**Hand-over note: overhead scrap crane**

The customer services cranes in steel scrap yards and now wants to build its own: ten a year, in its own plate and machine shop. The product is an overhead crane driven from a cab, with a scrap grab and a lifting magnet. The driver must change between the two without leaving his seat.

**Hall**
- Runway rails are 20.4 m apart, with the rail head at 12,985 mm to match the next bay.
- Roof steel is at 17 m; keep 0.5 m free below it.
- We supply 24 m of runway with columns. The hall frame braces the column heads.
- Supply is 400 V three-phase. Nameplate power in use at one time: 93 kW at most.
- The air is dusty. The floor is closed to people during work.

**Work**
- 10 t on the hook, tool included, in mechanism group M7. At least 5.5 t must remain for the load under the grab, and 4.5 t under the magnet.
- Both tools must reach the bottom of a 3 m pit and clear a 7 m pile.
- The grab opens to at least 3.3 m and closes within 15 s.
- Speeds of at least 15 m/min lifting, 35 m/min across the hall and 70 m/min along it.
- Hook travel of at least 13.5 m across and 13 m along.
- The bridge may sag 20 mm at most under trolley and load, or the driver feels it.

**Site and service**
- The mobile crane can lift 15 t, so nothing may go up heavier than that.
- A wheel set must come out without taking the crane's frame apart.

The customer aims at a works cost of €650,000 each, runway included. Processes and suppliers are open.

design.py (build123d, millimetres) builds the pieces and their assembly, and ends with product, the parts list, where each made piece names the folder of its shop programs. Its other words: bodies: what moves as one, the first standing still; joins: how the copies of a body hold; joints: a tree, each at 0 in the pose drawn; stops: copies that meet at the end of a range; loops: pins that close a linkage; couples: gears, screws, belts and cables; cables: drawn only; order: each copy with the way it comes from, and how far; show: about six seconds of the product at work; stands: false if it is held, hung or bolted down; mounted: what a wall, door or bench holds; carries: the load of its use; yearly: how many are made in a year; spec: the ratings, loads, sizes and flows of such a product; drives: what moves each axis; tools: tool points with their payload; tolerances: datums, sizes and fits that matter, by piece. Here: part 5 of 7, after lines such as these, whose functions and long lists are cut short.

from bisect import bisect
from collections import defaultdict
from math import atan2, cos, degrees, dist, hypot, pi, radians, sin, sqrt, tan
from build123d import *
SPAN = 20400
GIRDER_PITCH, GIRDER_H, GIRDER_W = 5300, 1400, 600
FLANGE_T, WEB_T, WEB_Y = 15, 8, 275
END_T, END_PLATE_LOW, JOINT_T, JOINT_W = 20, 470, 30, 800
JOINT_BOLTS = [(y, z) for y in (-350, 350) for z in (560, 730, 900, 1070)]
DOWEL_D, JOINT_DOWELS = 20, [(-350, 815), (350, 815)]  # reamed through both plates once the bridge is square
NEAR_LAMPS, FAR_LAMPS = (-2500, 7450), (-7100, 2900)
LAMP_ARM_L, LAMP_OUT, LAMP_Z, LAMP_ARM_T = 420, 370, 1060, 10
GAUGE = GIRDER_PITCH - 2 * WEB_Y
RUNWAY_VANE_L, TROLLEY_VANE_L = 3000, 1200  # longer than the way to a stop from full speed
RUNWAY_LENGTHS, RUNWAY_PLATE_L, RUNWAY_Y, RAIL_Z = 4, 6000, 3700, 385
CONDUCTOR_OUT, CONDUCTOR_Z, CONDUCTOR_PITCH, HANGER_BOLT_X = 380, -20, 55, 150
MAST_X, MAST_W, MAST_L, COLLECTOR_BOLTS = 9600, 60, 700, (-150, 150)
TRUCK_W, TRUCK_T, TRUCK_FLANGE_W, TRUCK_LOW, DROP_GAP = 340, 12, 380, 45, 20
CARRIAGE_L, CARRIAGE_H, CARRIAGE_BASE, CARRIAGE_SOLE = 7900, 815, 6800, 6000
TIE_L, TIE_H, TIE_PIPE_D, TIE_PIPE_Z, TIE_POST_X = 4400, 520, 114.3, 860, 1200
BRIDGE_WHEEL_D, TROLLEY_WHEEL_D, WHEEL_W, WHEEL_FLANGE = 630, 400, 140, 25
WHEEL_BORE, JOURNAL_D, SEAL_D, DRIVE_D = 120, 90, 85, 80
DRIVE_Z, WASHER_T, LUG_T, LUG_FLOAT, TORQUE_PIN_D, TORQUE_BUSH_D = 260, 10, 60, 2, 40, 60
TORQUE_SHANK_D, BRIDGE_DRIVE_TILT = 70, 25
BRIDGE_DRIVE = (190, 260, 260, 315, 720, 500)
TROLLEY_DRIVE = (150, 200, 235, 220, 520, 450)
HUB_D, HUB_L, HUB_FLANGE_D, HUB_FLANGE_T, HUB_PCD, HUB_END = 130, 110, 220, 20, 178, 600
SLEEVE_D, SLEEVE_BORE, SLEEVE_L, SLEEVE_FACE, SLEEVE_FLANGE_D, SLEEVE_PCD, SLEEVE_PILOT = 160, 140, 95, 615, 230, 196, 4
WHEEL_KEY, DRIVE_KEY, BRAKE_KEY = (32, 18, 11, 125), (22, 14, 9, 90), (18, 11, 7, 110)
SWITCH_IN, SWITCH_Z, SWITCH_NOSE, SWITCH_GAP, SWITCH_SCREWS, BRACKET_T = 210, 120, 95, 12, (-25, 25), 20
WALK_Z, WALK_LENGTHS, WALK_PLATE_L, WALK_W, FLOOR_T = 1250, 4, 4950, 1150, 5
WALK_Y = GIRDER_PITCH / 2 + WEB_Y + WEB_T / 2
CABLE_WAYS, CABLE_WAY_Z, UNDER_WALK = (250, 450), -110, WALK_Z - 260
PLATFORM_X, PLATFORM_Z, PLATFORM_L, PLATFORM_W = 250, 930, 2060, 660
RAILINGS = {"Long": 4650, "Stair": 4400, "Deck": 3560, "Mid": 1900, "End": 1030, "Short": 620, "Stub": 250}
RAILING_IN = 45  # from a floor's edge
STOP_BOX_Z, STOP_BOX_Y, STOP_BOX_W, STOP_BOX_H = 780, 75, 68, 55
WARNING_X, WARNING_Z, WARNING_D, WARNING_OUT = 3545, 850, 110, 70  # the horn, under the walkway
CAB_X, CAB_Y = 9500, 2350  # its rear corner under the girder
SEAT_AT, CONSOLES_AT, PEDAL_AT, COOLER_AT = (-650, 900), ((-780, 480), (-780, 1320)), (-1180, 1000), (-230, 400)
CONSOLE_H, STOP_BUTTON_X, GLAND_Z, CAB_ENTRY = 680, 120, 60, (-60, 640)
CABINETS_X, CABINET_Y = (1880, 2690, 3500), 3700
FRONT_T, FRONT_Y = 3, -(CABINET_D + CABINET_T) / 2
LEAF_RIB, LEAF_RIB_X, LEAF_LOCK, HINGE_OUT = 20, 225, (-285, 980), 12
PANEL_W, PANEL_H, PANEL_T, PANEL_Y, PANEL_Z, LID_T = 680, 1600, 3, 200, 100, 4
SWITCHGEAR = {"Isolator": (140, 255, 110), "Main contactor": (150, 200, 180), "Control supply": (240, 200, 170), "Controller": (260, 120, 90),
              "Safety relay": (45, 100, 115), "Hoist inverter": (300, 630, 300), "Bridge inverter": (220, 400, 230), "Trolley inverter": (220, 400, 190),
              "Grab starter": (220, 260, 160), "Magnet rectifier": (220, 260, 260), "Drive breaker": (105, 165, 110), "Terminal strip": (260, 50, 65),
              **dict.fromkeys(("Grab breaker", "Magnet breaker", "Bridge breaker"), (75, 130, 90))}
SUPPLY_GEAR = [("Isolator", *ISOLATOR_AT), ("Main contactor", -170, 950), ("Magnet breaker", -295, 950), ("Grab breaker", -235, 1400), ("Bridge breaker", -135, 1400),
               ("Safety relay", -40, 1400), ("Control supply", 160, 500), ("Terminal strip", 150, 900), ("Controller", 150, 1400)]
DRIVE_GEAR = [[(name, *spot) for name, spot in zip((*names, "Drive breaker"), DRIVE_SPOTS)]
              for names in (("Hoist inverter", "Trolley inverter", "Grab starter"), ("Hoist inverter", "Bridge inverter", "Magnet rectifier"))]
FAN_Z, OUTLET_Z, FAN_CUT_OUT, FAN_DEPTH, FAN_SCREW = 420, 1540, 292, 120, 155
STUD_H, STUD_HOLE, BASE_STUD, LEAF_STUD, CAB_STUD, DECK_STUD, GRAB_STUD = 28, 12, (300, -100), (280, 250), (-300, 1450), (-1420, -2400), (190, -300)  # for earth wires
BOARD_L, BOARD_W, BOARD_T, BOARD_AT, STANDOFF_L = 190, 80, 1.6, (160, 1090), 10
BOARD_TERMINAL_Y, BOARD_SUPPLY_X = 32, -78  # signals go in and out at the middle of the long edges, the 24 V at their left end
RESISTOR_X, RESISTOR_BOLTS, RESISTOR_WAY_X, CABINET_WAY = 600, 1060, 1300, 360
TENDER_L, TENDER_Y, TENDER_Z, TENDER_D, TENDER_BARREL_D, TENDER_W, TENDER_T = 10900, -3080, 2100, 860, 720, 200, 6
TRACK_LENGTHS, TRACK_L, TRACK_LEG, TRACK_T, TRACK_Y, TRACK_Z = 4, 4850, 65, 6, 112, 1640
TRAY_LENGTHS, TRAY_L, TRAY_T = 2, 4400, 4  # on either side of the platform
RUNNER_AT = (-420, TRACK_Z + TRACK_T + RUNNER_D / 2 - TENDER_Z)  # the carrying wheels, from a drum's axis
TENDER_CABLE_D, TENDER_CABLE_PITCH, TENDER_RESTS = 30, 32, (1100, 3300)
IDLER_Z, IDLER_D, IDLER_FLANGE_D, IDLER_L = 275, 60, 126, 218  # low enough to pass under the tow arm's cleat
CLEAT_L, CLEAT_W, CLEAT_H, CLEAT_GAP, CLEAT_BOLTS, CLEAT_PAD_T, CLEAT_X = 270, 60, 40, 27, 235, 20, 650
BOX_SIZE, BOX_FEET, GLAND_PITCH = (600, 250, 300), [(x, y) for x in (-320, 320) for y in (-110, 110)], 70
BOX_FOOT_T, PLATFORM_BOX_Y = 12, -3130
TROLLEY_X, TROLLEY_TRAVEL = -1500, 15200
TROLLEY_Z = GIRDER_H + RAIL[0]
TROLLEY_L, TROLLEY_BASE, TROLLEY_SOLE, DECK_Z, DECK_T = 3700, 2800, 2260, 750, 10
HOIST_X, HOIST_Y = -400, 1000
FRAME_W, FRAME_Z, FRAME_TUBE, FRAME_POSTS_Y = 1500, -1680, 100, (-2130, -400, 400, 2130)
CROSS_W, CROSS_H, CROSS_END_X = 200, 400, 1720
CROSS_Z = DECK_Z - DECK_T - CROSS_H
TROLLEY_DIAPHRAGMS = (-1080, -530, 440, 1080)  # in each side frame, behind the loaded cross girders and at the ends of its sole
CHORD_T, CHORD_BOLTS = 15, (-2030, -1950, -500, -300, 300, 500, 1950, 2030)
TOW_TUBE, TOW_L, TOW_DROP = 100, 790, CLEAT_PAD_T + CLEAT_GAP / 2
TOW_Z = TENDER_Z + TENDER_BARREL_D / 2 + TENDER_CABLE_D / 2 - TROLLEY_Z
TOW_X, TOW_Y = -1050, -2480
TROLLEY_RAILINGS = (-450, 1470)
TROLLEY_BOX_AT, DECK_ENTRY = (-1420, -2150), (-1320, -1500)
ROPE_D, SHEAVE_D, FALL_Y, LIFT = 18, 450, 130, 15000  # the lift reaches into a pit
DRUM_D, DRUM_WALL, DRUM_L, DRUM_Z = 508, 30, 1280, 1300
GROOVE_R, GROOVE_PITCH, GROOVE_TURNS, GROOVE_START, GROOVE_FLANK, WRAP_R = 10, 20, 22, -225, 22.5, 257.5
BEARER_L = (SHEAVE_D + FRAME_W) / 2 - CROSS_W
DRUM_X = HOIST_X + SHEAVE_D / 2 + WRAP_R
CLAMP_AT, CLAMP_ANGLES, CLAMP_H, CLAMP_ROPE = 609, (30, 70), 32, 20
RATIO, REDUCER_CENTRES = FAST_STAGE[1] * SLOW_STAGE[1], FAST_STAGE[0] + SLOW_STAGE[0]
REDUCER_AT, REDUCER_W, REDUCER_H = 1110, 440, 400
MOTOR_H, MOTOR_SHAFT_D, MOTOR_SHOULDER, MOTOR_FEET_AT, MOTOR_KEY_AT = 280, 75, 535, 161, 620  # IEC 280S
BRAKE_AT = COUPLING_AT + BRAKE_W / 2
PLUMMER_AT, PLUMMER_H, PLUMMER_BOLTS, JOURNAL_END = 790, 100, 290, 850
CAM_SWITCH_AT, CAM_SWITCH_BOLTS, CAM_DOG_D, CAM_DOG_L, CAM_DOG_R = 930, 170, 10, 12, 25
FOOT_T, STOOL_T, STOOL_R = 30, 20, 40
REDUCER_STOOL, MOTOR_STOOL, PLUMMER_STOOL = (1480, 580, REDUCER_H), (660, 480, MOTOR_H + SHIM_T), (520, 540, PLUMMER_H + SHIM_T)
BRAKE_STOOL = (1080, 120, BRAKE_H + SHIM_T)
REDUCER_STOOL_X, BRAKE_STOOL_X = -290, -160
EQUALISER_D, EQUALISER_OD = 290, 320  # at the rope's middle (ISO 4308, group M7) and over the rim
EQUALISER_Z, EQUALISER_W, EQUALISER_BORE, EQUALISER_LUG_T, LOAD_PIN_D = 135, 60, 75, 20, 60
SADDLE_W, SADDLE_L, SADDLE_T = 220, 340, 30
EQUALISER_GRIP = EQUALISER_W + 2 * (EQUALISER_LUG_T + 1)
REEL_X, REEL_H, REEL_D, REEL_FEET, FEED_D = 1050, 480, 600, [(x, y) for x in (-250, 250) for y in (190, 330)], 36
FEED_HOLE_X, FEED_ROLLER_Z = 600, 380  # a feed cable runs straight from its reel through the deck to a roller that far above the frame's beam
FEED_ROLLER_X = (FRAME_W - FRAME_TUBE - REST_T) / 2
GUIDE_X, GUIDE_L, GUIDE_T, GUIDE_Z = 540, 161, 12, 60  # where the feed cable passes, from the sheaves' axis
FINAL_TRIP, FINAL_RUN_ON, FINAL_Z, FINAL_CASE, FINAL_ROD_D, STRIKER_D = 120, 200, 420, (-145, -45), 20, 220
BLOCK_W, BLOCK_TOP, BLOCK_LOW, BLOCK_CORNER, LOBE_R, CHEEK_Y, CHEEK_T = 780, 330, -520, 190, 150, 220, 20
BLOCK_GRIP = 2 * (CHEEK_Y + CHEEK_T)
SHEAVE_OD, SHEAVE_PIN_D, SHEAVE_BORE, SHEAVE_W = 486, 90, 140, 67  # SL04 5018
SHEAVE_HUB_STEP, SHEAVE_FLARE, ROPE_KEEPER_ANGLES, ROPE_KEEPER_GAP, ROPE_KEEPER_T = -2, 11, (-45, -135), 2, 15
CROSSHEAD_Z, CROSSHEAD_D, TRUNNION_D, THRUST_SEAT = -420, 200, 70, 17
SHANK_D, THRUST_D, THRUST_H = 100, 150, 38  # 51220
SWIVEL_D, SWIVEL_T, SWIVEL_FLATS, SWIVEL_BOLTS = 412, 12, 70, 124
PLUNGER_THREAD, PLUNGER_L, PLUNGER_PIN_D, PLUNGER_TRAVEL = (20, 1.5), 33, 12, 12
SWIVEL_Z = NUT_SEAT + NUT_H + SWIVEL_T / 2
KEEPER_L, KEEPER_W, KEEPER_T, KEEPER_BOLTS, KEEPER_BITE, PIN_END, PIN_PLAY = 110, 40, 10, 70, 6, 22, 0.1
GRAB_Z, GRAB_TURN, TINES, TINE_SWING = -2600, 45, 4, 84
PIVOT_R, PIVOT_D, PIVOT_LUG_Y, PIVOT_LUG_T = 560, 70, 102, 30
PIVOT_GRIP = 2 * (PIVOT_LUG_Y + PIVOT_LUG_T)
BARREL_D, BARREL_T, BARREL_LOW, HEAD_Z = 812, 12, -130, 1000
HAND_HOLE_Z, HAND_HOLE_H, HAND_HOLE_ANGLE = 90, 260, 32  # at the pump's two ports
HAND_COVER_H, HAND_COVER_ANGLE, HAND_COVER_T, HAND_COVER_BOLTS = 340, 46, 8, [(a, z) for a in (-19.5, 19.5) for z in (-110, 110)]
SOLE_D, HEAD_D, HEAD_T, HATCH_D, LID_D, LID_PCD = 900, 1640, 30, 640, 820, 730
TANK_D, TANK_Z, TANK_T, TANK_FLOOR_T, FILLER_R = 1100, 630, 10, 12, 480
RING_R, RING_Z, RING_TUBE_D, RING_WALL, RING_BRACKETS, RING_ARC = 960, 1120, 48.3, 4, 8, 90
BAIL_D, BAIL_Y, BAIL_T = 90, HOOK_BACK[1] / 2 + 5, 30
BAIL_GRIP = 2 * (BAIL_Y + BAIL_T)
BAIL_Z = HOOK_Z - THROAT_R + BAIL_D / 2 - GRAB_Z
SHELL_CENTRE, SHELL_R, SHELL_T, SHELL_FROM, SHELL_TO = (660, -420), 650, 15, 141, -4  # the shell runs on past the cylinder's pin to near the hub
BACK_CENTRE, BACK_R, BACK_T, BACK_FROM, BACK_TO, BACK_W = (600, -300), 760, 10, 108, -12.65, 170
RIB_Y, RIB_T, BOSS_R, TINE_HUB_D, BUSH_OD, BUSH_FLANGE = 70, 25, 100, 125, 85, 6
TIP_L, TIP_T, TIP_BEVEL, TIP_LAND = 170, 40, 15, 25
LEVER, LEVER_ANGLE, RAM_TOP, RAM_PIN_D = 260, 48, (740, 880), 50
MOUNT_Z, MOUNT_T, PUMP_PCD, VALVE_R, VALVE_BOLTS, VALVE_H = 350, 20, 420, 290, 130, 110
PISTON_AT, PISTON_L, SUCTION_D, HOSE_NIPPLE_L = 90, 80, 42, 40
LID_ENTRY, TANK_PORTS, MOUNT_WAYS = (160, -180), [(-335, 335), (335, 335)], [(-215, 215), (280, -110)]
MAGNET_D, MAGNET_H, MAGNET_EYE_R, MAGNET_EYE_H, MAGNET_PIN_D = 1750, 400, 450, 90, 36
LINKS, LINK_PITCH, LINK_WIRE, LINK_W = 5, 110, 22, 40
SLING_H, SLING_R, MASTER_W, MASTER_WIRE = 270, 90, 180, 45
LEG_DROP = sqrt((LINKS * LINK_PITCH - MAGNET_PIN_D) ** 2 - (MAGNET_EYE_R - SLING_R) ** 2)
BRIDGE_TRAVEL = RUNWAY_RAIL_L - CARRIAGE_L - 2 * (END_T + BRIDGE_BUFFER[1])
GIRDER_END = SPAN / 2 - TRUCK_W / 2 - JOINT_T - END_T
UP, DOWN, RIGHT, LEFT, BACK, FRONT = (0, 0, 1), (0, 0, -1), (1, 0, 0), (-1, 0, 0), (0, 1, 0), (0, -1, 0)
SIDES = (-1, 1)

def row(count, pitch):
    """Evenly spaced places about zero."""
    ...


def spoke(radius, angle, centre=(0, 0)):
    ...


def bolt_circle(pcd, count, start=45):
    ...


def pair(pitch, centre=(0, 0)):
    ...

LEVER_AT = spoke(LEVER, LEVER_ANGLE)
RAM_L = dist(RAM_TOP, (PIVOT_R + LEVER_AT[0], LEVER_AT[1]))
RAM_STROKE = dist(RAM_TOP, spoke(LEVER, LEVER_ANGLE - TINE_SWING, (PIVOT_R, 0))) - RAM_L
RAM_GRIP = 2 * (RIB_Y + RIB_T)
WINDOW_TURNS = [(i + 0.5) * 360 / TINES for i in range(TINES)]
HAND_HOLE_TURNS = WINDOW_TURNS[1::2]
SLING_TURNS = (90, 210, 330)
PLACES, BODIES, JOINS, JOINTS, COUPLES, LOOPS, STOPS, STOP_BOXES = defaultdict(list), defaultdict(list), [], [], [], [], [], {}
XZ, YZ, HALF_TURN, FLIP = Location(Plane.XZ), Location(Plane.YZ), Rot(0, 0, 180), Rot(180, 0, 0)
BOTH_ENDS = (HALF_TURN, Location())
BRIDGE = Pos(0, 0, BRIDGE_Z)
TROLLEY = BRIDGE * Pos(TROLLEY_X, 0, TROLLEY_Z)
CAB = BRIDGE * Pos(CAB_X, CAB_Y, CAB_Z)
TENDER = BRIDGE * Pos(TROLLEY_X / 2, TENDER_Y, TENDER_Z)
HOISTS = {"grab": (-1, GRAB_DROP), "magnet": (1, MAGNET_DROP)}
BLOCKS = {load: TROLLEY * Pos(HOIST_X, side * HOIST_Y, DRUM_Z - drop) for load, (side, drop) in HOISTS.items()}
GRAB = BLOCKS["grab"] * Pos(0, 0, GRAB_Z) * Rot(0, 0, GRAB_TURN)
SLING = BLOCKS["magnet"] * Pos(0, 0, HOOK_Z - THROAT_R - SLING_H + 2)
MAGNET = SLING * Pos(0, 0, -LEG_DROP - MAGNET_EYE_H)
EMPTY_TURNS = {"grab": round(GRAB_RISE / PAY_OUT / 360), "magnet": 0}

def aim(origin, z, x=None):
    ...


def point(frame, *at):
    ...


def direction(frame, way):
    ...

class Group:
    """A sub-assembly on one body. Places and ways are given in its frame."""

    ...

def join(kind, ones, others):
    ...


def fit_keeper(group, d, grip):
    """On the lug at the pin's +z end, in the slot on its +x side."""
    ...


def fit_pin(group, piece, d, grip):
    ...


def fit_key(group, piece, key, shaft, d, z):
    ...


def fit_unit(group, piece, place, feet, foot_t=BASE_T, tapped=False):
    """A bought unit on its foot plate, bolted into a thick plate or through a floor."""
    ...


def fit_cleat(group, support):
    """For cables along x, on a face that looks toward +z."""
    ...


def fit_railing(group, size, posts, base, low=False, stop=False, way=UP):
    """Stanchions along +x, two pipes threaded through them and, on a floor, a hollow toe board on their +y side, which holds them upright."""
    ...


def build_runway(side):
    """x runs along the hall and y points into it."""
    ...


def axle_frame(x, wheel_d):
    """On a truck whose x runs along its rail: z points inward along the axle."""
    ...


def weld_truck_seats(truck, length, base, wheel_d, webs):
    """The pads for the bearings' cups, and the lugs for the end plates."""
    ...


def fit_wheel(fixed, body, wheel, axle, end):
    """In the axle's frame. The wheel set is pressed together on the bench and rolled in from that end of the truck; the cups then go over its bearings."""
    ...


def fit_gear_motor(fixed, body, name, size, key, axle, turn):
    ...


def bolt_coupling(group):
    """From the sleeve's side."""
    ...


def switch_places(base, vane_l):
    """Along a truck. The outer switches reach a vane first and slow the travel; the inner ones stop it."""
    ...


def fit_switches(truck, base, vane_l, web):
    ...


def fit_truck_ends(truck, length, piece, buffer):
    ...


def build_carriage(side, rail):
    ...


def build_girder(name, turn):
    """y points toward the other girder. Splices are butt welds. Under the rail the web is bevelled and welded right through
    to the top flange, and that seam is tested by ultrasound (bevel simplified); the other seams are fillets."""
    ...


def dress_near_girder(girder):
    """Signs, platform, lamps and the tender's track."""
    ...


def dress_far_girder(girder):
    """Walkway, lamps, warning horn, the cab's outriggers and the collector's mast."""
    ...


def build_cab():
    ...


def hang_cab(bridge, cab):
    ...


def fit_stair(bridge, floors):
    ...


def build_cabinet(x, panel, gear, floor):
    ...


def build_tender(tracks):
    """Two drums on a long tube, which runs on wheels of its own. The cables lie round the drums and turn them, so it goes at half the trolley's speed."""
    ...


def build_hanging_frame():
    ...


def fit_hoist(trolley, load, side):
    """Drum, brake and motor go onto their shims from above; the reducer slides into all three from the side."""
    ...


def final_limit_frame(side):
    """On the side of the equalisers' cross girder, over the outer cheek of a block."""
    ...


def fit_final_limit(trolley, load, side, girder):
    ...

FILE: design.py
def build_trolley(rails):
    trolley = Group("trolley", "trolley", TROLLEY)
    trucks = [trolley.within(turn * Pos(0, -GAUGE / 2, 0)) for turn in reversed(BOTH_ENDS)]
    deck = trolley.put("Trolley deck", Pos(0, 0, DECK_Z - DECK_T / 2))
    across = lambda x: aim((x, (TRUCK_W - GAUGE) / 2, CROSS_Z + CROSS_H / 2), BACK, RIGHT)
    girders = trolley.put_all("Cross girder", [across(x) for x in (HOIST_X - SHEAVE_D / 2, -CROSS_END_X, CROSS_END_X)], DOWN, weld=deck)
    girders += trolley.put_all("Hanger girder", [across(HOIST_X + x) for x in row(2, FRAME_W)], DOWN, weld=deck)
    trolley.put_all("Deck bearer", [Pos(HOIST_X + (FRAME_W - CROSS_W - BEARER_L) / 2, s * (HOIST_Y - PLUMMER_AT), DECK_Z - DECK_T - 100) * XZ for s in SIDES], DOWN, weld=[deck, girders[0], girders[-1]])
    for side, truck in zip(SIDES, trucks):
        piece = "Trolley drive web" if truck is trucks[0] else "Trolley web"
        inner = truck.put(piece, Pos(0, (TRUCK_W - TRUCK_T) / 2, 0) * XZ, DOWN, weld=[deck, *girders])
        walls = trolley.put_all("Trolley diaphragm", [Pos(x, side * GAUGE / 2, (TRUCK_LOW + DECK_Z - DECK_T) / 2) * YZ for x in TROLLEY_DIAPHRAGMS], DOWN, weld=[deck, inner])
        truck.webs = [truck.put(piece, Pos(0, (TRUCK_T - TRUCK_W) / 2, 0) * XZ, DOWN, weld=[deck, *walls]), inner]
        truck.put("Trolley sole", Pos(0, 0, TRUCK_LOW - FLANGE_T / 2), DOWN, weld=truck.webs)
        weld_truck_seats(truck, TROLLEY_L, TROLLEY_BASE, TROLLEY_WHEEL_D, truck.webs)
    trolley.put("Plummer stool", Pos(DRUM_X, 0, DRUM_Z - PLUMMER_STOOL[2]) * XZ, weld=deck)
    for side in SIDES:
        bed = trolley.within(Pos(DRUM_X, side * HOIST_Y, DRUM_Z))
        rib = bed.put("Stool rib", Pos(REDUCER_STOOL_X, side * REDUCER_AT, (DECK_Z - DRUM_Z - REDUCER_H - STOOL_T) / 2) * XZ, weld=deck)
        bed.put("Reducer stool", Pos(REDUCER_STOOL_X, side * REDUCER_AT, -REDUCER_H) * XZ, weld=[deck, rib])
        bed.put("Motor stool", Pos(-REDUCER_CENTRES, side * MOTOR_FEET_AT, -MOTOR_STOOL[2]) * XZ, weld=deck)
        bed.put("Brake stool", Pos(BRAKE_STOOL_X - REDUCER_CENTRES, side * BRAKE_AT, -BRAKE_STOOL[2]) * XZ, weld=deck)
    post = trolley.put("Tow post", Pos(TOW_X, TOW_Y, DECK_Z), weld=deck)
    arm = trolley.put("Tow arm", Pos(TOW_X, TOW_Y + TOW_TUBE / 2, TOW_Z + TOW_DROP + TOW_TUBE / 2) * XZ, weld=post)
    fit_cleat(trolley.within(Pos(TOW_X, TENDER_Y, TOW_Z + TOW_DROP) * FLIP), arm)
    trolley.put("Earth stud", Pos(*DECK_STUD, DECK_Z), weld=deck)
    for load, (side, _) in HOISTS.items():
        pivot = trolley.within(Pos(HOIST_X - SHEAVE_D / 2, side * HOIST_Y, EQUALISER_Z) * YZ)
        saddle = trolley.put("Equaliser saddle", Pos(HOIST_X - SHEAVE_D / 2, side * HOIST_Y, CROSS_Z - SADDLE_T / 2), DOWN, weld=girders[0])
        pivot.put_all("Equaliser lug", [Pos(0, 0, z) for z in row(2, EQUALISER_GRIP - EQUALISER_LUG_T)], FRONT, weld=saddle)
        sheave = Group(f"{load} equaliser", f"{load} equaliser", pivot.frame)
        sheave.put("Equaliser bush", Pos(0, 0, -EQUALISER_W / 2), press=sheave.put("Equaliser"))
        pivot.take(sheave, FRONT)
        fit_pin(pivot.within(Rot(0, 0, 90)), "Load pin", LOAD_PIN_D, EQUALISER_GRIP)
        pivot.joint(sheave.body, "hinge", sheave.body)
        fit_final_limit(trolley, load, side, girders[0])
    fit_switches(trucks[0], TROLLEY_BASE, TROLLEY_VANE_L, trucks[0].webs[0])
    hubs, sleeves = [], {}
    for name, kind, truck, rail, end in zip(("near", "far"), ("Trolley wheel", "Wide trolley wheel"), trucks, rails, (1, -1)):
        idle, driven = (truck.within(axle_frame(s * end * TROLLEY_BASE / 2, TROLLEY_WHEEL_D)) for s in SIDES)
        wheel, _ = fit_wheel(idle, f"{name} trolley wheel", kind, "Idle axle", -end)
        idle.joint(f"{name} trolley wheel", "hinge", f"{name} trolley wheel")
        COUPLES.append({"follows": f"{name} trolley wheel", "drive": "trolley", "between": [wheel, rail.plate_at(idle.frame)], "friction": True})
        wheel, axle = fit_wheel(driven, "line shaft", kind, "Trolley axle", end)
        if name == "near":
            trolley.drive = fit_gear_motor(driven, "line shaft", "Trolley", TROLLEY_DRIVE, ("Drive key", DRIVE_KEY), axle, HALF_TURN)
            driven.joint("line shaft", "hinge", "line shaft")
            COUPLES.append({"follows": "line shaft", "drive": "trolley", "between": [wheel, rail.plate_at(driven.frame)], "friction": True})
        hubs.append(driven.within(body="line shaft"))
        fit_key(hubs[-1], "Drive key", DRIVE_KEY, axle, DRIVE_D, HUB_END - HUB_L / 2)
        coupling = [hubs[-1].copy("Coupling hub", Location(), press=axle), hubs[-1].copy("Coupling sleeve", Location())]
        hubs[-1].step(coupling, UP, 600)
        sleeves[coupling[1]] = [2 * SLEEVE_PILOT * v for v in direction(driven.frame, DOWN)]
        truck.buffers = fit_truck_ends(truck, TROLLEY_L, "Trolley end", "Buffer")
    shaft = Group("line shaft", "line shaft", hubs[0].frame)
    tube = shaft.put("Line shaft", Pos(0, 0, SLEEVE_FACE + HUB_FLANGE_T))
    for end in (Location(), Pos(0, 0, GAUGE) * FLIP):
        shaft.within(end).put("Line shaft flange", Pos(0, 0, SLEEVE_FACE), DOWN, weld=tube)
    trolley.take(shaft, DOWN)
    trolley.steps[-1]["aside"] = sleeves
    for hub in hubs:
        bolt_coupling(hub)
    trolley.motors = {load: fit_hoist(trolley, load, side) for load, (side, _) in HOISTS.items()}
    fit_unit(trolley, "Junction box", Pos(*TROLLEY_BOX_AT, DECK_Z), BOX_FEET, BOX_FOOT_T, tapped=True)
    trolley.put("Grommet", Pos(*DECK_ENTRY, DECK_Z), press=deck)
    for s in SIDES:
        for y in TROLLEY_RAILINGS:
            fit_railing(trolley.within(Pos(s * (TROLLEY_L / 2 - 20), y + s * RAILINGS["Mid"] / 2, DECK_Z) * Rot(0, 0, -90 * s)), "Mid", 2, deck)
    fit_railing(trolley.within(Pos(-RAILINGS["Deck"] / 2, (GAUGE + TRUCK_FLANGE_W) / 2 - RAILING_IN, DECK_Z)), "Deck", 4, deck, stop=True)
    trolley.take(build_hanging_frame(), DOWN)
    trolley.within(FLIP).bolts(12, 30, [(HOIST_X + x, y) for x in row(2, FRAME_W) for y in CHORD_BOLTS], CHORD_T - CROSS_Z)
    trolley.buffers = trucks[0].buffers
    return trolley


def build_block(load):
    """Stacked up on the cheek that carries the guards; keepers hold the other cheek on."""
    name, body, swivel = load.capitalize(), f"{load} block", f"{load} hook"
    upright = Group(body, body, BLOCKS[load])
    stack, slots_up = upright.within(XZ), Rot(0, 0, 90)
    cheek = stack.put(f"{name} block cheek", Pos(0, 0, -CHEEK_Y - CHEEK_T / 2))
    guards = upright.put_all(f"{name} block guard", [end * XZ for end in BOTH_ENDS], FRONT, weld=cheek)
    stack.put_all("Rope keeper", [aim((*spoke((SHEAVE_OD + ROPE_KEEPER_T) / 2 + ROPE_KEEPER_GAP, a), 0), (*spoke(1, a), 0), UP) for a in ROPE_KEEPER_ANGLES], weld=cheek)
    if load == "grab":
        eye = upright.within(Pos(GUIDE_X, 0, GUIDE_Z))
        eye.put("Grommet", Pos(0, 0, GUIDE_T / 2), press=eye.put("Block cable guide", way=RIGHT, weld=guards[1]))
    stack.put("Crosshead", Pos(0, CROSSHEAD_Z, 0) * slots_up)
    hook, seat = upright.within(Rot(0, 0, GRAB_TURN if load == "grab" else 0), swivel), CROSSHEAD_Z + THRUST_SEAT
    upright.step([upright.copy("Thrust housing washer", Pos(0, 0, seat)), hook.copy("Thrust shaft washer", Pos(0, 0, seat + THRUST_H / 2))], UP, 1000)
    upright.hook = hook.put("Hook", way=DOWN)
    hook.put("Hook nut", Pos(0, 0, seat + THRUST_H))
    notched = hook.put(f"{name} swivel disc", Pos(0, 0, SWIVEL_Z), [(0, 0, 20), tuple(1000 * v for v in direction(hook.frame.inverse(), FRONT))])
    hook.bolts(10, 30, pair(SWIVEL_BOLTS), SWIVEL_Z + SWIVEL_T / 2)
    plunger, lock = upright.within(aim((0, BLOCK_GRIP / 2, SWIVEL_Z), BACK)), f"{load} swivel lock"
    unit = [plunger.copy("Plunger body", Location()), plunger.within(body=lock).copy("Plunger pin", Location())]
    plunger.step(unit, UP, 100)
    plunger.joint(lock, "slide", lock, range=[0, PLUNGER_TRAVEL], holds_by=unit)
    upright.joint(swivel, "hinge", swivel, (0, 0, seat), after={lock: PLUNGER_TRAVEL}, holds_by=[unit[1], notched])
    stack.put("Sheave pin", slots_up)
    stack.put("Outer spacer", Pos(0, 0, -CHEEK_Y))
    for s, spacer in zip(SIDES, ("Middle spacer", "Outer spacer")):
        wheel = f"{load} {'near' if s > 0 else 'far'} sheave"
        sheave = Group(wheel, wheel, stack.frame * Pos(0, 0, s * FALL_Y))
        rim = sheave.put("Sheave")
        sheave.step([sheave.copy("Sheave bearing outer", Pos(0, 0, (1 - SHEAVE_W) / 2), press=rim), sheave.within(body=body).copy("Sheave bearing inner", Pos(0, 0, -SHEAVE_W / 2))], UP, 200)
        stack.take(sheave)
        stack.put(spacer, Pos(0, 0, s * FALL_Y + SHEAVE_W / 2))
        stack.joint(wheel, "hinge", wheel, (0, 0, s * FALL_Y))
    stack.put(f"{name} block cheek", Pos(0, 0, CHEEK_Y + CHEEK_T / 2))
    for end in (Location(), FLIP):
        fit_keeper(stack.within(slots_up * end), SHEAVE_PIN_D, BLOCK_GRIP)
        fit_keeper(stack.within(Pos(0, CROSSHEAD_Z, 0) * slots_up * end), TRUNNION_D, BLOCK_GRIP)
    return upright


def build_tine(name, frame):
    """x points outward, y up and z along the pivot."""
    tine = Group(name, name, frame)
    shell = tine.put("Tine shell", Pos(*SHELL_CENTRE, 0))
    outward = (*spoke(1, (SHELL_FROM + SHELL_TO) / 2), 0)
    ribs = tine.put_all("Tine rib", [Pos(0, 0, s * (RIB_Y + RIB_T / 2)) for s in SIDES], outward, weld=shell)
    hub = tine.put("Tine hub", Pos(0, 0, -RAM_GRIP / 2), weld=ribs)
    back = tine.put("Tine back", Pos(*BACK_CENTRE, 0), outward, weld=ribs)
    tine.put("Tine tip", aim((*spoke(SHELL_R + TIP_T / 2, SHELL_TO, SHELL_CENTRE), 0), (*spoke(1, SHELL_TO), 0), (*spoke(1, SHELL_TO - 90), 0)), FRONT, weld=[shell, *ribs, back])
    for end in (Location(), FLIP):
        tine.within(end).put("Tine bush", Pos(0, 0, RAM_GRIP / 2), press=hub)
    tine.put("Grease nipple", aim((0, -TINE_HUB_D / 2, 0), FRONT, RIGHT), FRONT, 100)
    return tine


def ram_frame():
    """In a tine's plane: z runs from the cylinder's upper pin to its lower one."""
    return aim((RAM_TOP[0], 0, RAM_TOP[1]), (PIVOT_R + LEVER_AT[0] - RAM_TOP[0], 0, LEVER_AT[1] - RAM_TOP[1]), BACK) * Rot(0, 0, -90)

def build_grab():
    grab = Group("grab", "grab hook", GRAB)
    sectors = [grab.within(Rot(0, 0, 360 * i / TINES)) for i in range(TINES)]
    sole = grab.put("Grab sole", Pos(0, 0, BARREL_LOW - HEAD_T / 2))
    lower = grab.put("Lower barrel", Pos(0, 0, BARREL_LOW), weld=sole)
    mount = grab.put("Pump mount", Pos(0, 0, MOUNT_Z - MOUNT_T / 2), weld=lower)
    grab.put("Earth stud", Pos(*GRAB_STUD, MOUNT_Z), weld=mount)
    barrel = grab.put("Grab barrel", Pos(0, 0, MOUNT_Z), weld=mount)
    floors = []
    for s, port in zip(SIDES, TANK_PORTS):
        floors.append(grab.put("Tank floor", aim((0, 0, TANK_Z + TANK_FLOOR_T / 2), (0, 0, s), (s, 0, 0)), (s, 0, 0), weld=[barrel, *floors]))
        grab.put("Hose nipple", Pos(*port, TANK_Z + TANK_FLOOR_T - HOSE_NIPPLE_L), weld=floors[-1])
    tank = grab.put("Tank wall", Pos(0, 0, TANK_Z + TANK_FLOOR_T), weld=floors)
    head = grab.put("Grab head", Pos(0, 0, HEAD_Z + HEAD_T / 2), weld=[barrel, tank])
    for sector in sectors:
        for s in SIDES:
            floor = floors[(GRAB.inverse() * sector.frame * Pos(PIVOT_R, s * RIB_Y, 0)).position.X > 0]
            sector.put("Pivot lug", Pos(0, s * (PIVOT_GRIP - PIVOT_LUG_T) / 2, 0) * XZ, RIGHT, weld=[lower, barrel, sole, floor])
            sector.put("Ram lug", Pos(0, s * (RAM_GRIP - RIB_T) / 2, 0) * XZ, RIGHT, weld=[head, tank, floor])
    brackets = grab.put_all("Ring bracket", [Rot(0, 0, 360 * i / RING_BRACKETS) * XZ for i in range(RING_BRACKETS)], weld=head)
    arcs = [sector.put("Guard ring", Pos(0, 0, RING_Z) * Rot(0, 0, -RING_ARC / 4), weld=brackets[2 * i:2 * i + 2]) for i, sector in enumerate(sectors)]
    JOINS.extend([arc, arcs[i - 1], "weld"] for i, arc in enumerate(arcs))
    valve = grab.within(Rot(0, 0, WINDOW_TURNS[0]) * Pos(VALVE_R, 0, MOUNT_Z))
    valve.put("Valve block", way=[(0, 0, 30), (900, 0, 0)])
    valve.bolts(10, VALVE_H + 20, [(0, y) for y in row(2, VALVE_BOLTS)], VALVE_H)
    grab.put("Motor pump", Pos(0, 0, MOUNT_Z))
    grab.bolts(16, 40, bolt_circle(PUMP_PCD, 4, 0), MOUNT_Z + 20)
    for turn in HAND_HOLE_TURNS:
        hatch = grab.within(Rot(0, 0, turn) * Pos(0, 0, HAND_HOLE_Z))
        hatch.put("Hand hole cover", way=RIGHT)
        for angle, z in HAND_COVER_BOLTS:
            hatch.within(Rot(0, 0, angle) * YZ).bolts(12, 20, [(0, z)], BARREL_D / 2 + HAND_COVER_T)
    grab.put("Filler breather", Pos(*spoke(FILLER_R, WINDOW_TURNS[0]), HEAD_Z + HEAD_T))
    lid = Group("grab lid", grab.body, GRAB)
    cover = lid.put("Grab lid", Pos(0, 0, HEAD_Z + 1.5 * HEAD_T))
    lid.put_all("Bail lug", [Pos(0, y, 0) * XZ for y in row(2, BAIL_GRIP - BAIL_T)], weld=cover)
    lid.put("Lid gland", Pos(*LID_ENTRY, HEAD_Z + 2 * HEAD_T), weld=cover)
    grab.take(lid)
    grab.bolts(24, 60, bolt_circle(LID_PCD, 8, 22.5), HEAD_Z + 2 * HEAD_T)
    for number, sector in enumerate(sectors, 1):
        tine, cylinder, rod = (f"{word} {number}" for word in ("tine", "cylinder", "rod"))
        pivot, top = sector.within(Pos(PIVOT_R, 0, 0) * XZ), sector.within(XZ * Pos(*RAM_TOP, 0))
        ram = sector.within(ram_frame(), cylinder)
        sector.step([ram.copy("Cylinder barrel", Location()), ram.within(body=rod).copy("Cylinder rod", Pos(0, 0, RAM_L))], RIGHT, 1000)
        fit_pin(top.within(Rot(0, 0, 90)), "Ram pin", RAM_PIN_D, RAM_GRIP)
        sector.take(build_tine(tine, pivot.frame), RIGHT)
        fit_pin(pivot.within(Rot(0, 0, 90)), "Pivot pin", PIVOT_D, PIVOT_GRIP)
        lever = pivot.within(Pos(*LEVER_AT, 0) * Rot(0, 0, LEVER_ANGLE), tine)
        fit_pin(lever, "Ram pin", RAM_PIN_D, RAM_GRIP)
        pivot.joint(tine, "hinge", tine, axis=DOWN, range=[0, TINE_SWING])
        top.joint(cylinder, "hinge", cylinder)
        ram.joint(rod, "slide", rod, (0, 0, RAM_L), range=[0, RAM_STROKE])
        LOOPS.append({"between": [rod, tine], "at": point(lever.frame, 0, 0, 0), "axis": direction(lever.frame, UP)})
    return grab


def hang_magnet(sling, hook):
    bail = sling.put("Sling bail", way="threaded", linked=hook)
    magnet = sling.put("Lifting magnet", SLING.inverse() * MAGNET, DOWN)
    lean = degrees(atan2(MAGNET_EYE_R - SLING_R, LEG_DROP))
    for turn in SLING_TURNS:
        leg, link = sling.within(Rot(0, 0, turn) * Pos(SLING_R, 0, 0) * Rot(0, -lean, 0)), bail
        for i in range(LINKS):
            link = leg.put("Chain link", Pos(0, 0, MAGNET_PIN_D / 2 - i * LINK_PITCH) * Rot(0, 0, 90 * i), "threaded", linked=link)
        join("linked", [magnet], [link])


def build_crane():
    site = Group("crane", "runway", BRIDGE)
    bridge = site.within(body="bridge")
    site.runways = [build_runway(side) for side in SIDES]
    site.bridge_range = [RUNWAY_Y + s * BRIDGE_TRAVEL / 2 for s in SIDES]
    site.trolley_range = [s * TROLLEY_TRAVEL / 2 - TROLLEY_X for s in SIDES]
    site.joint("bridge", "slide", "bridge", (0, 0, RAIL_Z), BACK, range=site.bridge_range, lifts_off=True)
    bridge.joint("trolley", "slide", "trolley", (TROLLEY_X, 0, TROLLEY_Z), RIGHT, range=site.trolley_range, lifts_off=True)
    bridge.joint("tender", "slide", "tender", (TROLLEY_X / 2, TENDER_Y, TENDER_Z), RIGHT, range=[x / 2 for x in site.trolley_range], lifts_off=True)
    COUPLES.append({"follows": "tender", "drive": "trolley", "ratio": 0.5, "cable": True})
    site.carriages = [build_carriage(side, runway.rail) for side, runway in zip(SIDES, site.runways)]
    site.near, far = build_girder("near", Location()), build_girder("far", HALF_TURN)
    dress_near_girder(site.near)
    dress_far_girder(far)
    site.columns = [column for runway in site.runways for column in runway.columns]
    for group in (*site.columns, *site.runways, *site.carriages, site.near):
        site.take(group)
    site.take(far, [(0, -1000, 0), (0, 0, 3000)])
    for turn, carriage in zip(BOTH_ENDS, reversed(site.carriages)):
        face = bridge.within(turn * Pos(-GIRDER_END, 0, 0) * YZ)
        face.bolts(24, 45, [(middle + y, z) for middle in row(2, GIRDER_PITCH) for y, z in JOINT_BOLTS], 0)
        for middle, joint in zip(row(2, GIRDER_PITCH), reversed(carriage.joints)):
            face.put_all("Joint dowel", [Pos(middle + y, z, -END_T - JOINT_T) for y, z in JOINT_DOWELS], travel=100, press=joint)
    mast = bridge.within(Pos(MAST_X + MAST_W / 2, GIRDER_PITCH / 2, CONDUCTOR_Z))
    mast.put("Collector", way=DOWN)
    mast.within(YZ).bolts(10, 90, [(0, z) for z in COLLECTOR_BOLTS], 12)
    mast.within(YZ).nuts(10, [(0, z) for z in COLLECTOR_BOLTS], -MAST_W)
    site.cab = build_cab()
    hang_cab(bridge, site.cab)
    fit_stair(bridge, [site.cab.floor, far.bearers[0]])
    for x, panel, gear in zip(CABINETS_X, ("Drive panel", "Drive panel", "Supply panel"), (*DRIVE_GEAR, SUPPLY_GEAR)):
        bridge.take(build_cabinet(x, panel, gear, far.floor))
    fit_unit(bridge, "Braking resistor", Pos(RESISTOR_X, CABINET_Y, WALK_Z), pair(RESISTOR_BOLTS))
    bridge.put("Grommet", Pos(RESISTOR_WAY_X, CABINET_Y, WALK_Z), press=far.floor)
    site.take(build_tender(site.near.tracks))
    site.trolley = build_trolley([site.near.rail, far.rail])
    site.take(site.trolley, travel=5000)
    blocks = {load: build_block(load) for load in HOISTS}
    for group in (*blocks.values(), build_grab()):
        site.take(group, DOWN)
    bail = fit_pin(Group("crane", "grab hook", GRAB * Pos(0, 0, BAIL_Z) * XZ * Rot(0, 0, 90), site.steps), "Bail pin", BAIL_D, BAIL_GRIP)
    join("rests", [bail], [blocks["grab"].hook])
    hang_magnet(Group("crane", "magnet hook", SLING, site.steps), blocks["magnet"].hook)
    return site


CRANE = build_crane()


def copies(piece, shape):
    return [place * shape for place in PLACES[piece]]


# Ropes, cables and hoses


def run(body, frame, *points):
    """Points of a cable on one body: (x, y, z) is a corner, (x, y, z, direction) a point that it passes."""
    return [(body, Vector(point(frame, x, y, z)), way and Vector(direction(frame, way[0]))) for x, y, z, *way in points]


def on_bridge(*points):
    return run("bridge", BRIDGE, *points)


def on_trolley(*points):
    return run("trolley", TROLLEY, *points)


def on_door(cabinet, *points):
    return run(f"cabinet {cabinet + 1} door", BRIDGE * Pos(CABINETS_X[cabinet], CABINET_Y, WALK_Z + LID_T), *points)


def cable(d, *runs, finish="black rubber"):
    """Corners are rounded to four diameters."""
    points, through = [p for points in runs for p in points], []
    for i, (body, at, way) in enumerate(points):
        before, after = at - points[max(i - 1, 0)][1], points[min(i + 1, len(points) - 1)][1] - at
        if way or not before.length * after.length:
            through.append((body, at, way or (before + after).normalized()))
        else:
            setback = min(max(4 * d * tan(radians(before.get_angle(after) / 2)), d), 0.49 * before.length, 0.49 * after.length)
            through += [(body, at + leg.normalized() * s * setback, leg.normalized()) for s, leg in zip(SIDES, (before, after))]
    return {"d": d, "finish": finish, "through": [[body, [round(v, 2) for v in at], [round(v, 4) for v in way]] for body, at, way in through]}


def round_y(radius, angle, y, sense):
    """A point of a cable that lies round the y axis."""
    (x, z), (dx, dz) = spoke(radius, angle), spoke(sense, angle + 90)
    return x, y, z, (dx, 0, dz)


def hoist_rope(load):
    """One rope, drawn in lengths (simplified). Each half runs from the equaliser under a sheave to the drum, along its grooves and twice under the clamps."""
    side, _ = HOISTS[load]
    top, radius, falls, wraps = TROLLEY * Pos(DRUM_X, side * HOIST_Y, DRUM_Z), SHEAVE_D / 2, [], []
    equaliser = TROLLEY * Pos(HOIST_X - radius, side * HOIST_Y, EQUALISER_Z)
    for s in SIDES:
        turns = [round_y(WRAP_R, 180 - a, s * (FALL_Y + GROOVE_PITCH * a / 360), -1) for a in range(360 * EMPTY_TURNS[load], 360 * GROOVE_TURNS + 1, 90)]
        tail = [round_y((DRUM_D + ROPE_D) / 2 + max(0, 8 - a / 30), 180 - a, s * (CLAMP_AT + CLAMP_ROPE * across), -1)
                for a, across in zip(range(90, 811, 90), (-2.1, -1.4, -1, -1, -1, -0.3, 0.4, 1, 1))]
        wraps += [run("trolley", top, *turns), run(f"{load} drum", top, turns[-1], *tail)]
        under = run(f"{load} block", BLOCKS[load], *[round_y(radius, a, s * FALL_Y, 1) for a in range(180, 361, 45)])
        falls += [run("trolley", equaliser, (0, s * EQUALISER_D / 2, 0, DOWN)) + under[:1], under + run("trolley", top, (*turns[0][:3], UP))]
    crown = run("trolley", equaliser, (0, -EQUALISER_D / 2, 0, UP), (0, 0, EQUALISER_D / 2, BACK), (0, EQUALISER_D / 2, 0, DOWN))
    return [cable(ROPE_D, points, finish="blackened steel") for points in (*falls, crown, *wraps)]


def terminal(cabinet, name, across=0, depth=35, end=-1):
    """A terminal under a unit in a cabinet, or on top of it."""
    _, x, z = next(unit for unit in (*DRIVE_GEAR, SUPPLY_GEAR)[cabinet] if unit[0] == name)
    return CABINETS_X[cabinet] + x + across, CABINET_Y + PANEL_Y - PANEL_T / 2 - depth, WALK_Z + LID_T + z + end * SWITCHGEAR[name][1] / 2


def jumper(d, one, other, level):
    """Between two terminals, across the panel at that height."""
    return cable(d, on_bridge(one, (*one[:2], WALK_Z + level), (*other[:2], WALK_Z + level), other))


def down_lead(cabinet, start, level, slot, lane, fall=0):
    """From a terminal across the cabinet, down through its floor, and into a lane under the walkway."""
    x, y = CABINETS_X[cabinet] + slot[0], CABINET_Y + slot[1]
    return [start, (*start[:2], WALK_Z + level), (x, y, WALK_Z + level - fall), (x, y, lane[1]), (x, *lane)]


def lane(way, place):
    """One of six places round a cable way in the walkway's brackets."""
    return spoke(48, 60 * place, (WALK_Y + CABLE_WAYS[way], WALK_Z - FLOOR_T + CABLE_WAY_Z))


def top_terminal(*place, **more):
    return terminal(*place, end=1, **more)


def between_cabinets(source, level, slot, cabinet, end, end_level=170):
    """From the supply cabinet under the walkway to a drive cabinet."""
    under = (CABINET_Y + slot[1], UNDER_WALK)
    return on_bridge(*down_lead(2, source, level, slot, under)[:-1], *down_lead(cabinet, end, end_level, (30, slot[1]), under)[-2::-1])


def supply_cables():
    """The collector's lead and the wiring of the supply cabinet."""
    way, mast = lane(0, 4), MAST_X + MAST_W / 2 + 6
    rising = lambda d, one, other: cable(d, on_bridge((*one, UP), (*other, UP)))
    board = lambda across, edge: (CABINETS_X[2] + BOARD_AT[0] + across, CABINET_Y + PANEL_Y - PANEL_T / 2 - STANDOFF_L - BOARD_T - 4, WALK_Z + LID_T + BOARD_AT[1] + edge * (BOARD_TERMINAL_Y + 4))
    return [cable(40, on_bridge(*down_lead(2, terminal(2, "Isolator"), 200, (-140, -60), way, 80), (mast, *way), (mast, way[0], 100), (mast, GIRDER_PITCH / 2 + 40, 100))),
            rising(40, top_terminal(2, "Isolator"), terminal(2, "Main contactor")),
            rising(24, top_terminal(2, "Isolator", -50), terminal(2, "Magnet breaker")),
            rising(24, top_terminal(2, "Main contactor", -60), terminal(2, "Grab breaker")),
            rising(24, top_terminal(2, "Main contactor", 35), terminal(2, "Bridge breaker")),
            jumper(12, top_terminal(2, "Isolator", 50), top_terminal(2, "Control supply", -90), 690),
            rising(8, top_terminal(2, "Control supply", 100), terminal(2, "Terminal strip", 110)),
            rising(12, top_terminal(2, "Terminal strip", 110), terminal(2, "Controller", 110)),  # 24 V, encoders and load pins
            rising(6, top_terminal(2, "Terminal strip", BOARD_SUPPLY_X + 10), board(BOARD_SUPPLY_X, -1)),  # the switches' supply
            rising(10, top_terminal(2, "Terminal strip", 10), board(0, -1)),  # their twelve signals
            rising(6, board(BOARD_SUPPLY_X, 1), terminal(2, "Controller", BOARD_SUPPLY_X + 10)),
            rising(10, board(0, 1), terminal(2, "Controller", 10)),
            jumper(8, top_terminal(2, "Terminal strip", -120), terminal(2, "Safety relay"), 1020),  # final limits and stop buttons
            jumper(6, terminal(2, "Safety relay", -14), top_terminal(2, "Main contactor", 65), 1120),
            jumper(6, top_terminal(2, "Safety relay"), top_terminal(2, "Controller"), 1550)]


def drive_cables():
    """The feeds of the two drive cabinets, their wiring, and a lead to each section of the braking resistor."""
    feeds = [(36, top_terminal(2, "Main contactor", 40, 80), 1270, (20, -100), 0, terminal(0, "Drive breaker")),
             (36, top_terminal(2, "Main contactor", -40, 80), 1270, (-60, -145), 1, terminal(1, "Drive breaker")),
             (28, top_terminal(2, "Grab breaker"), 1620, (-10, 45), 0, terminal(0, "Grab starter", 60)),
             (28, top_terminal(2, "Magnet breaker"), 1170, (-85, -5), 1, terminal(1, "Magnet rectifier", 60)),
             (28, top_terminal(2, "Bridge breaker"), 1660, (-50, 60), 1, terminal(1, "Bridge inverter", -95), 900),
             *[(8, terminal(2, "Controller", 12 * cabinet - 110), 1200, (20 * cabinet - 20, 135 + 15 * cabinet), cabinet, terminal(cabinet, "Hoist inverter", 130)) for cabinet in (0, 1)]]
    cables = [cable(d, between_cabinets(*way)) for d, *way in feeds]
    cables.append(jumper(20, top_terminal(0, "Hoist inverter"), top_terminal(0, "Trolley inverter"), 1620))
    for cabinet, gear in enumerate(DRIVE_GEAR):
        hoist, travel, feeder, breaker = (name for name, *_ in gear)
        jamb, fan = (CABINETS_X[cabinet] + LEAF_STUD[0], CABINET_Y - 110, WALK_Z + FAN_Z), FRONT_Y + 60
        cables += [cable(32, on_bridge(top_terminal(cabinet, breaker), terminal(cabinet, hoist, -130))), jumper(8, top_terminal(cabinet, hoist, 120), top_terminal(cabinet, travel, -80), 1530),
                   cable(8, on_bridge(terminal(cabinet, travel, 90), top_terminal(cabinet, feeder, 90))),
                   cable(8, between_cabinets(terminal(2, "Control supply", 15 * cabinet - 105), 250, (55 + 15 * cabinet, 108 + 12 * cabinet), cabinet, jamb, 70),
                         on_door(cabinet, (LEAF_RIB_X, fan, FAN_Z + 60), (115, fan, FAN_Z + 60)))]
    for y, (cabinet, name, across, level, x) in zip(row(3, 26), ((0, "Hoist inverter", -60, 420, -150), (1, "Hoist inverter", -60, 420, -150), (1, "Bridge inverter", -60, 940, 30))):
        way = (CABINET_Y + y, UNDER_WALK - 40)
        cables.append(cable(24, on_bridge(*down_lead(cabinet, terminal(cabinet, name, across), level, (x, y), way)[:-1], (RESISTOR_WAY_X, *way),
                                          (RESISTOR_WAY_X, way[0], WALK_Z + 200), (RESISTOR_X + RESISTOR_BOLTS / 2 - 40, way[0], WALK_Z + 200))))
    return cables


def switch_leads(body, truck, places, z):
    """From one travel limit switch to the next, along the truck's outer web at that height."""
    y, gland = -TRUCK_W / 2 - BRACKET_T - 15, SWITCH_Z + 65
    return [cable(8, run(body, truck, (a + 5, y, gland), (a + 5, y, z), (b - 5, y, z), (b - 5, y, gland))) for a, b in zip(places, places[1:])]


def bridge_cables():
    """To the two gear motors, the travel limit switches, the walkway's stop button, the horn and the lamps."""
    _, width, offset, motor_d, _, _ = BRIDGE_DRIVE
    box = spoke(offset + motor_d / 2 + 40, BRIDGE_DRIVE_TILT, (CARRIAGE_BASE / 2, RAIL_Z + BRIDGE_WHEEL_D / 2))
    cables, (box_y, box_top) = [], spoke(70, BRIDGE_DRIVE_TILT + 90, box)
    for s in SIDES:
        way, x = lane(1, 0), s * (SPAN / 2 - DRIVE_Z - width - 175)
        cables.append(cable(24, on_bridge(*down_lead(1, terminal(1, "Bridge inverter", 20 * s), 900, (90 + 14 * s, -110), way), (x, *way), (x, box_y - 90, way[1]), (x, box_y, box_top))))
    way, x, places = lane(1, 2), SPAN / 2 + TRUCK_W / 2 + BRACKET_T + 15, switch_places(CARRIAGE_BASE, RUNWAY_VANE_L)
    y, z = places[-1] + 5, RAIL_Z + CARRIAGE_H + FLANGE_T + 20
    cables += [cable(10, on_bridge(*down_lead(2, terminal(2, "Terminal strip", -120), 780, (10, 95), way), (GIRDER_END - 200, *way), (GIRDER_END - 50, way[0], z), (x, way[0], z),
                                   (x, y, RAIL_Z + TIE_H), (x, y, RAIL_Z + SWITCH_Z + 65))),
               *switch_leads("bridge", CRANE.carriages[1].frame, places, TIE_H - 40)]
    stop, edge = run("bridge", STOP_BOXES["bridge"], (STOP_BOX_W / 2, 0, 0)), WALK_Y + WALK_W + 40
    x, _, z = stop[0][1] - BRIDGE.position
    cables.append(cable(8, on_bridge(*down_lead(2, terminal(2, "Terminal strip", 60), 720, (150, -70), (edge, WALK_Z - 160))[:-1], (x, edge, WALK_Z - 160), (x, edge, z)), stop))
    horn = (WALK_Y + BRACKET_T + WARNING_OUT + WARNING_D / 2, WARNING_Z - 90)
    cables.append(cable(8, on_bridge(*down_lead(2, terminal(2, "Controller", 75), 1260, (WARNING_X - CABINETS_X[2], -150), horn))))
    for i, x in enumerate(FAR_LAMPS):
        way, stem = lane(1, 1), WALK_Y + WALK_W - 200 + LAMP_OUT - 18
        cables.append(cable(10, on_bridge(*down_lead(2, terminal(2, "Control supply", -30 * i), 250, (140 - 30 * i, 60), way), (x, *way), (x, stem, way[1]))))
    back, z = PLATFORM_BOX_Y + BOX_SIZE[1] / 2, PLATFORM_Z + 60
    cables.append(cable(10, to_near_girder(down_lead(2, terminal(2, "Control supply", -60), 250, (85, 60), lane(0, 3)), 1, -2 * TENDER_CABLE_PITCH, 10, 40),
                        on_bridge((PLATFORM_X, -GIRDER_PITCH / 2 - 100 + 2 * TENDER_CABLE_PITCH, GIRDER_H + 6), (PLATFORM_X, back + 40, GIRDER_H + 40), (PLATFORM_X, back + 40, z), (PLATFORM_X, back, z))))
    for s, x in zip(SIDES, NEAR_LAMPS):
        gland, y = PLATFORM_X + s * 150, -WALK_Y - 6
        cables.append(cable(10, on_bridge((gland, back, z), (gland, y, z), (x, y, z), (x, 18 - WALK_Y - LAMP_OUT, z))))
    return cables


def cab_cables():
    """Through the roof and down the back wall to the consoles, the stop button and the air conditioner."""
    (x, y), (desk, right), (_, left) = CAB_ENTRY, *reversed(CONSOLES_AT)
    inside = lambda *points: run("bridge", CAB, *points)
    stop, cables = desk + STOP_BUTTON_X, []
    leads = [(16, terminal(2, "Controller", 40), 1220, (120, -20), (-12, 0), [(x - 12, y, GLAND_Z), (x - 12, right - 12, GLAND_Z), (desk - 280, right - 12, GLAND_Z)]),
             (8, terminal(2, "Safety relay", 14, 60), 1150, (-70, 125), (10, 14), [(x + 10, y + 14, GLAND_Z), (x + 10, right + 8, GLAND_Z), (stop, right + 8, GLAND_Z), (stop, right, CONSOLE_H - 35)]),
             (12, terminal(2, "Control supply", 30), 250, (165, 30), (20, 0), [(x + 20, y, 800), (COOLER_AT[0], y - 100, 800), (COOLER_AT[0], y - 100, 560)])]
    for place, (d, source, level, slot, (dx, dy), end) in enumerate(leads):
        way = lane(0, place)
        cables.append(cable(d, on_bridge(*down_lead(2, source, level, slot, way), (CAB_X + x + dx, *way), (CAB_X + x + dx, CAB_Y + y + dy, WALK_Z - 500)), inside(*end)))
    toe = PEDAL_AT[0] + 100
    return cables + [cable(8, inside((toe, PEDAL_AT[1], 20), (toe + 70, PEDAL_AT[1], 20), (toe + 70, right - 120, 20))),
                     cable(12, inside((desk - 100, left + 120, 20), (desk - 100, right - 120, 20)))]


def to_near_girder(lead, s, shift, d, lift=0):
    """On from a lane under the walkway, through the tie pipe on that side, and onto the near girder."""
    way, x, z = lead[-1][1:], s * (SPAN / 2 + (0 if lift else shift)), RAIL_Z + CARRIAGE_H + FLANGE_T + 20 + lift
    y, flange = -GIRDER_PITCH / 2 - 100 - shift, GIRDER_H + d / 2 + 1
    return on_bridge(*lead, (s * (GIRDER_END - 700), *way), (s * GIRDER_END, way[0], z - lift), (x, way[0], z), (x, -TIE_L / 2, z), (x, y, flange + 60),
                     (s * (GIRDER_END - 100), y, flange + 60), (s * (GIRDER_END - 500), y, flange))


def trolley_feeder(source, level, slot, s, place):
    """From a cabinet to an end of the box on the platform; from there up into the tray, and round a drum of the tender to the trolley."""
    cabinet, name, across = source
    radius, way = (TENDER_BARREL_D + TENDER_CABLE_D) / 2, (lane(0, 5), lane(1, 3), lane(1, 5))[place]
    shift, gland = row(3, TENDER_CABLE_PITCH)[place], row(3, GLAND_PITCH)[place]
    out = lambda x, y, z, *heading: (PLATFORM_X + s * x, y, z, *heading)
    end, drop, flange = BOX_SIZE[0] / 2, 570 + shift, GIRDER_H + TENDER_CABLE_D / 2 + 1
    fixed = to_near_girder(down_lead(cabinet, terminal(cabinet, name, across), level, slot, way), s, shift, TENDER_CABLE_D)
    y, z = PLATFORM_BOX_Y - gland, PLATFORM_Z + GLAND_PITCH
    fixed += on_bridge(out(drop, -GIRDER_PITCH / 2 - 100 - shift, flange), out(drop, y, flange + 5), out(drop, y, z), out(end, y, z))
    track, y, z = s * (1.5 * TENDER_CABLE_PITCH + shift), PLATFORM_BOX_Y + s * gland, PLATFORM_Z + 3 * GLAND_PITCH
    held, tray, ahead = TRACK_Z + TRACK_LEG + CLEAT_PAD_T + CLEAT_GAP / 2, TRACK_Z + TRAY_T + TENDER_CABLE_D / 2, (s, 0, 0)
    moving = on_bridge(out(end, y, z), out(end + 200, y, z), out(end + 100, TENDER_Y + track, held), out(CLEAT_X + CLEAT_W / 2, TENDER_Y + track, held, ahead),
                       out(CLEAT_X + 300, TENDER_Y + track, tray, ahead))
    moving += run("tender", TENDER * Pos(s * TENDER_L / 2, track, 0), (s * RUNNER_AT[0], 0, tray - TENDER_Z, ahead), (0, 0, -radius, ahead), (s * radius, 0, 0, UP), (0, 0, radius, (-s, 0, 0)))
    turn, box_x, box_y = TOW_X - s * 260 + shift, TROLLEY_BOX_AT[0] - s * 1.5 * GLAND_PITCH + gland, TROLLEY_BOX_AT[1] - BOX_SIZE[1] / 2
    moving += on_trolley((TOW_X + s * 50, TENDER_Y + track, TOW_Z, (-s, 0, 0)), (TOW_X - s * 50, TENDER_Y + track, TOW_Z, (-s, 0, 0)), (turn, TENDER_Y + track, TOW_Z + 70),
                         (turn, TOW_Y - 280 + shift, TOW_Z), (box_x, TOW_Y - 150 + shift, TOW_Z), (box_x, box_y, DECK_Z + 3 * GLAND_PITCH, BACK))
    return [cable(TENDER_CABLE_D, fixed), cable(TENDER_CABLE_D, moving)]


def trolley_cables():
    """From the junction box over the deck; the upper row of glands serves what lies below the deck."""
    def lead(d, across, height, *points):
        x, z = TROLLEY_BOX_AT[0] + across, DECK_Z + height
        return cable(d, on_trolley((x, TROLLEY_BOX_AT[1] + BOX_SIZE[1] / 2, z), (x, points[0][1], z), *[(*p, z)[:3] for p in points]))

    def under(d, across, angle, y, z, x):
        entry = spoke(26, angle, DECK_ENTRY)
        start, level = (TROLLEY_BOX_AT[0] + across, TROLLEY_BOX_AT[1] + BOX_SIZE[1] / 2), DECK_Z + 2 * GLAND_PITCH
        return cable(d, on_trolley((*start, level, BACK), (*entry, level), (*entry, z), (entry[0], y, z), (x, y, z)))

    motor, cables = DRUM_X - REDUCER_CENTRES, []
    for s in SIDES:
        box, tail, brake = (s * (HOIST_Y + y) for y in (MOTOR_SHOULDER - 255, MOTOR_SHOULDER - 950, BRAKE_AT))
        cam, gap, rings, pin = s * (HOIST_Y - CAM_SWITCH_AT), s * (PLUMMER_STOOL[1] / 2 + 25), s * (HOIST_Y + 480), HOIST_X - (SHEAVE_D + EQUALISER_GRIP) / 2 - PIN_END
        x, y, z = point(final_limit_frame(s), 0, FINAL_CASE[0] + 20, BRACKET_T)
        cables += [lead(32, -110 - 30 * s, 40, (motor - 450, box), (motor - 450, box, DRUM_Z + 320), (motor - 130, box, DRUM_Z + 320)),
                   lead(14, -15 - 16 * s, 40, (TROLLEY_BOX_AT[0] + -15 - 16 * s, brake, DRUM_Z), (motor - 525, brake, DRUM_Z)),
                   lead(10, 225 - 14 * s, 40, (motor, tail - s * 130), (motor, tail - s * 130, DRUM_Z), (motor, tail, DRUM_Z)),
                   lead(10, 175 - 14 * s, 40, (DRUM_X - 380, cam), (DRUM_X - 380, cam, DRUM_Z), (DRUM_X - 60, cam, DRUM_Z)),
                   lead(28, -230 - 30 * s, 40, (REEL_X + 500, gap), (REEL_X + 500, rings + s * 230), (REEL_X, rings + s * 230), (REEL_X, rings + s * 230, DECK_Z + REEL_H), (REEL_X, rings, DECK_Z + REEL_H)),
                   under(8, 90 - 15 * s, 180 - 36 * s, s * HOIST_Y, EQUALISER_Z, pin), under(8, 195 - 15 * s, 36 * s, y, z, x)]
    _, width, offset, motor_d, _, _ = TROLLEY_DRIVE
    places, y, z = switch_places(TROLLEY_BASE, TROLLEY_VANE_L), -(GAUGE + TRUCK_W) / 2 - BRACKET_T - 15, DECK_Z + 40
    stop, side = run("trolley", STOP_BOXES["trolley"], (-STOP_BOX_W / 2, 0, 0), (-STOP_BOX_W, 0, 0), (-STOP_BOX_W, 10 - STOP_BOX_Y - STOP_BOX_Z, 0)), TROLLEY_BOX_AT[0] - BOX_SIZE[0] / 2
    rail = (stop[-1][1] - TROLLEY.position).Y
    return [*cables, under(16, 142, 270, DRIVE_Z + width + 175 - GAUGE / 2, TROLLEY_WHEEL_D / 2, TROLLEY_BASE / 2 - offset - motor_d / 2 - 70),
            cable(10, on_trolley((places[0] - 5, TROLLEY_BOX_AT[1] - BOX_SIZE[1] / 2, z), (places[0] - 5, y, z), (places[0] - 5, y, SWITCH_Z + 65))),
            *switch_leads("trolley", TROLLEY * Pos(0, -GAUGE / 2, 0), places, CROSS_Z),
            cable(8, stop, on_trolley((side - 60, rail, DECK_Z + 10), (side - 60, TROLLEY_BOX_AT[1], z), (side, TROLLEY_BOX_AT[1], z)))]

def reel_cable(load):
    """From the reel's shaft round its barrel, taut through the deck to the frame's roller, and on to the magnet, or through the block's guide to the grab's motor."""
    side, _ = HOISTS[load]
    reel, radius, body = TROLLEY * Pos(REEL_X, side * HOIST_Y, DECK_Z + REEL_H), (REEL_D + FEED_D) / 2, f"{load} hook"
    roller, lap = (HOIST_X + FEED_ROLLER_X, FRAME_Z + FEED_ROLLER_Z), (IDLER_D + FEED_D) / 2
    lean = round(degrees(atan2(REEL_X - radius - roller[0] + lap, DECK_Z + REEL_H - roller[1])))
    wraps = [round_y(radius, a, side * (FEED_D + 2) * (a - 720) / 360, 1) for a in (*range(180, 1171, 90), 1260 - lean)]
    points = run(f"{load} reel", reel, (0, side * 82, 0, (0, -side, 0)))
    points += run("trolley", reel, (110, -side * 45, 90, (1, 0, 2)), (-30, -side * 57, radius - 25, (-3, 0, 1)), *wraps)
    points += run("trolley", TROLLEY * Pos(roller[0], side * HOIST_Y, roller[1]), round_y(lap, 180 - lean / 2, side * 57, 1))
    if load == "magnet":
        return cable(FEED_D, points, run(body, MAGNET, (GUIDE_X, 0, 130)))
    points += run("grab block", BLOCKS[load], (GUIDE_X, 0, GUIDE_Z, DOWN), (GUIDE_X, 0, BLOCK_LOW, DOWN))
    return cable(FEED_D, points, run(body, GRAB, (*LID_ENTRY, HEAD_Z + 150, DOWN), (*LID_ENTRY, MOUNT_Z + 440)))
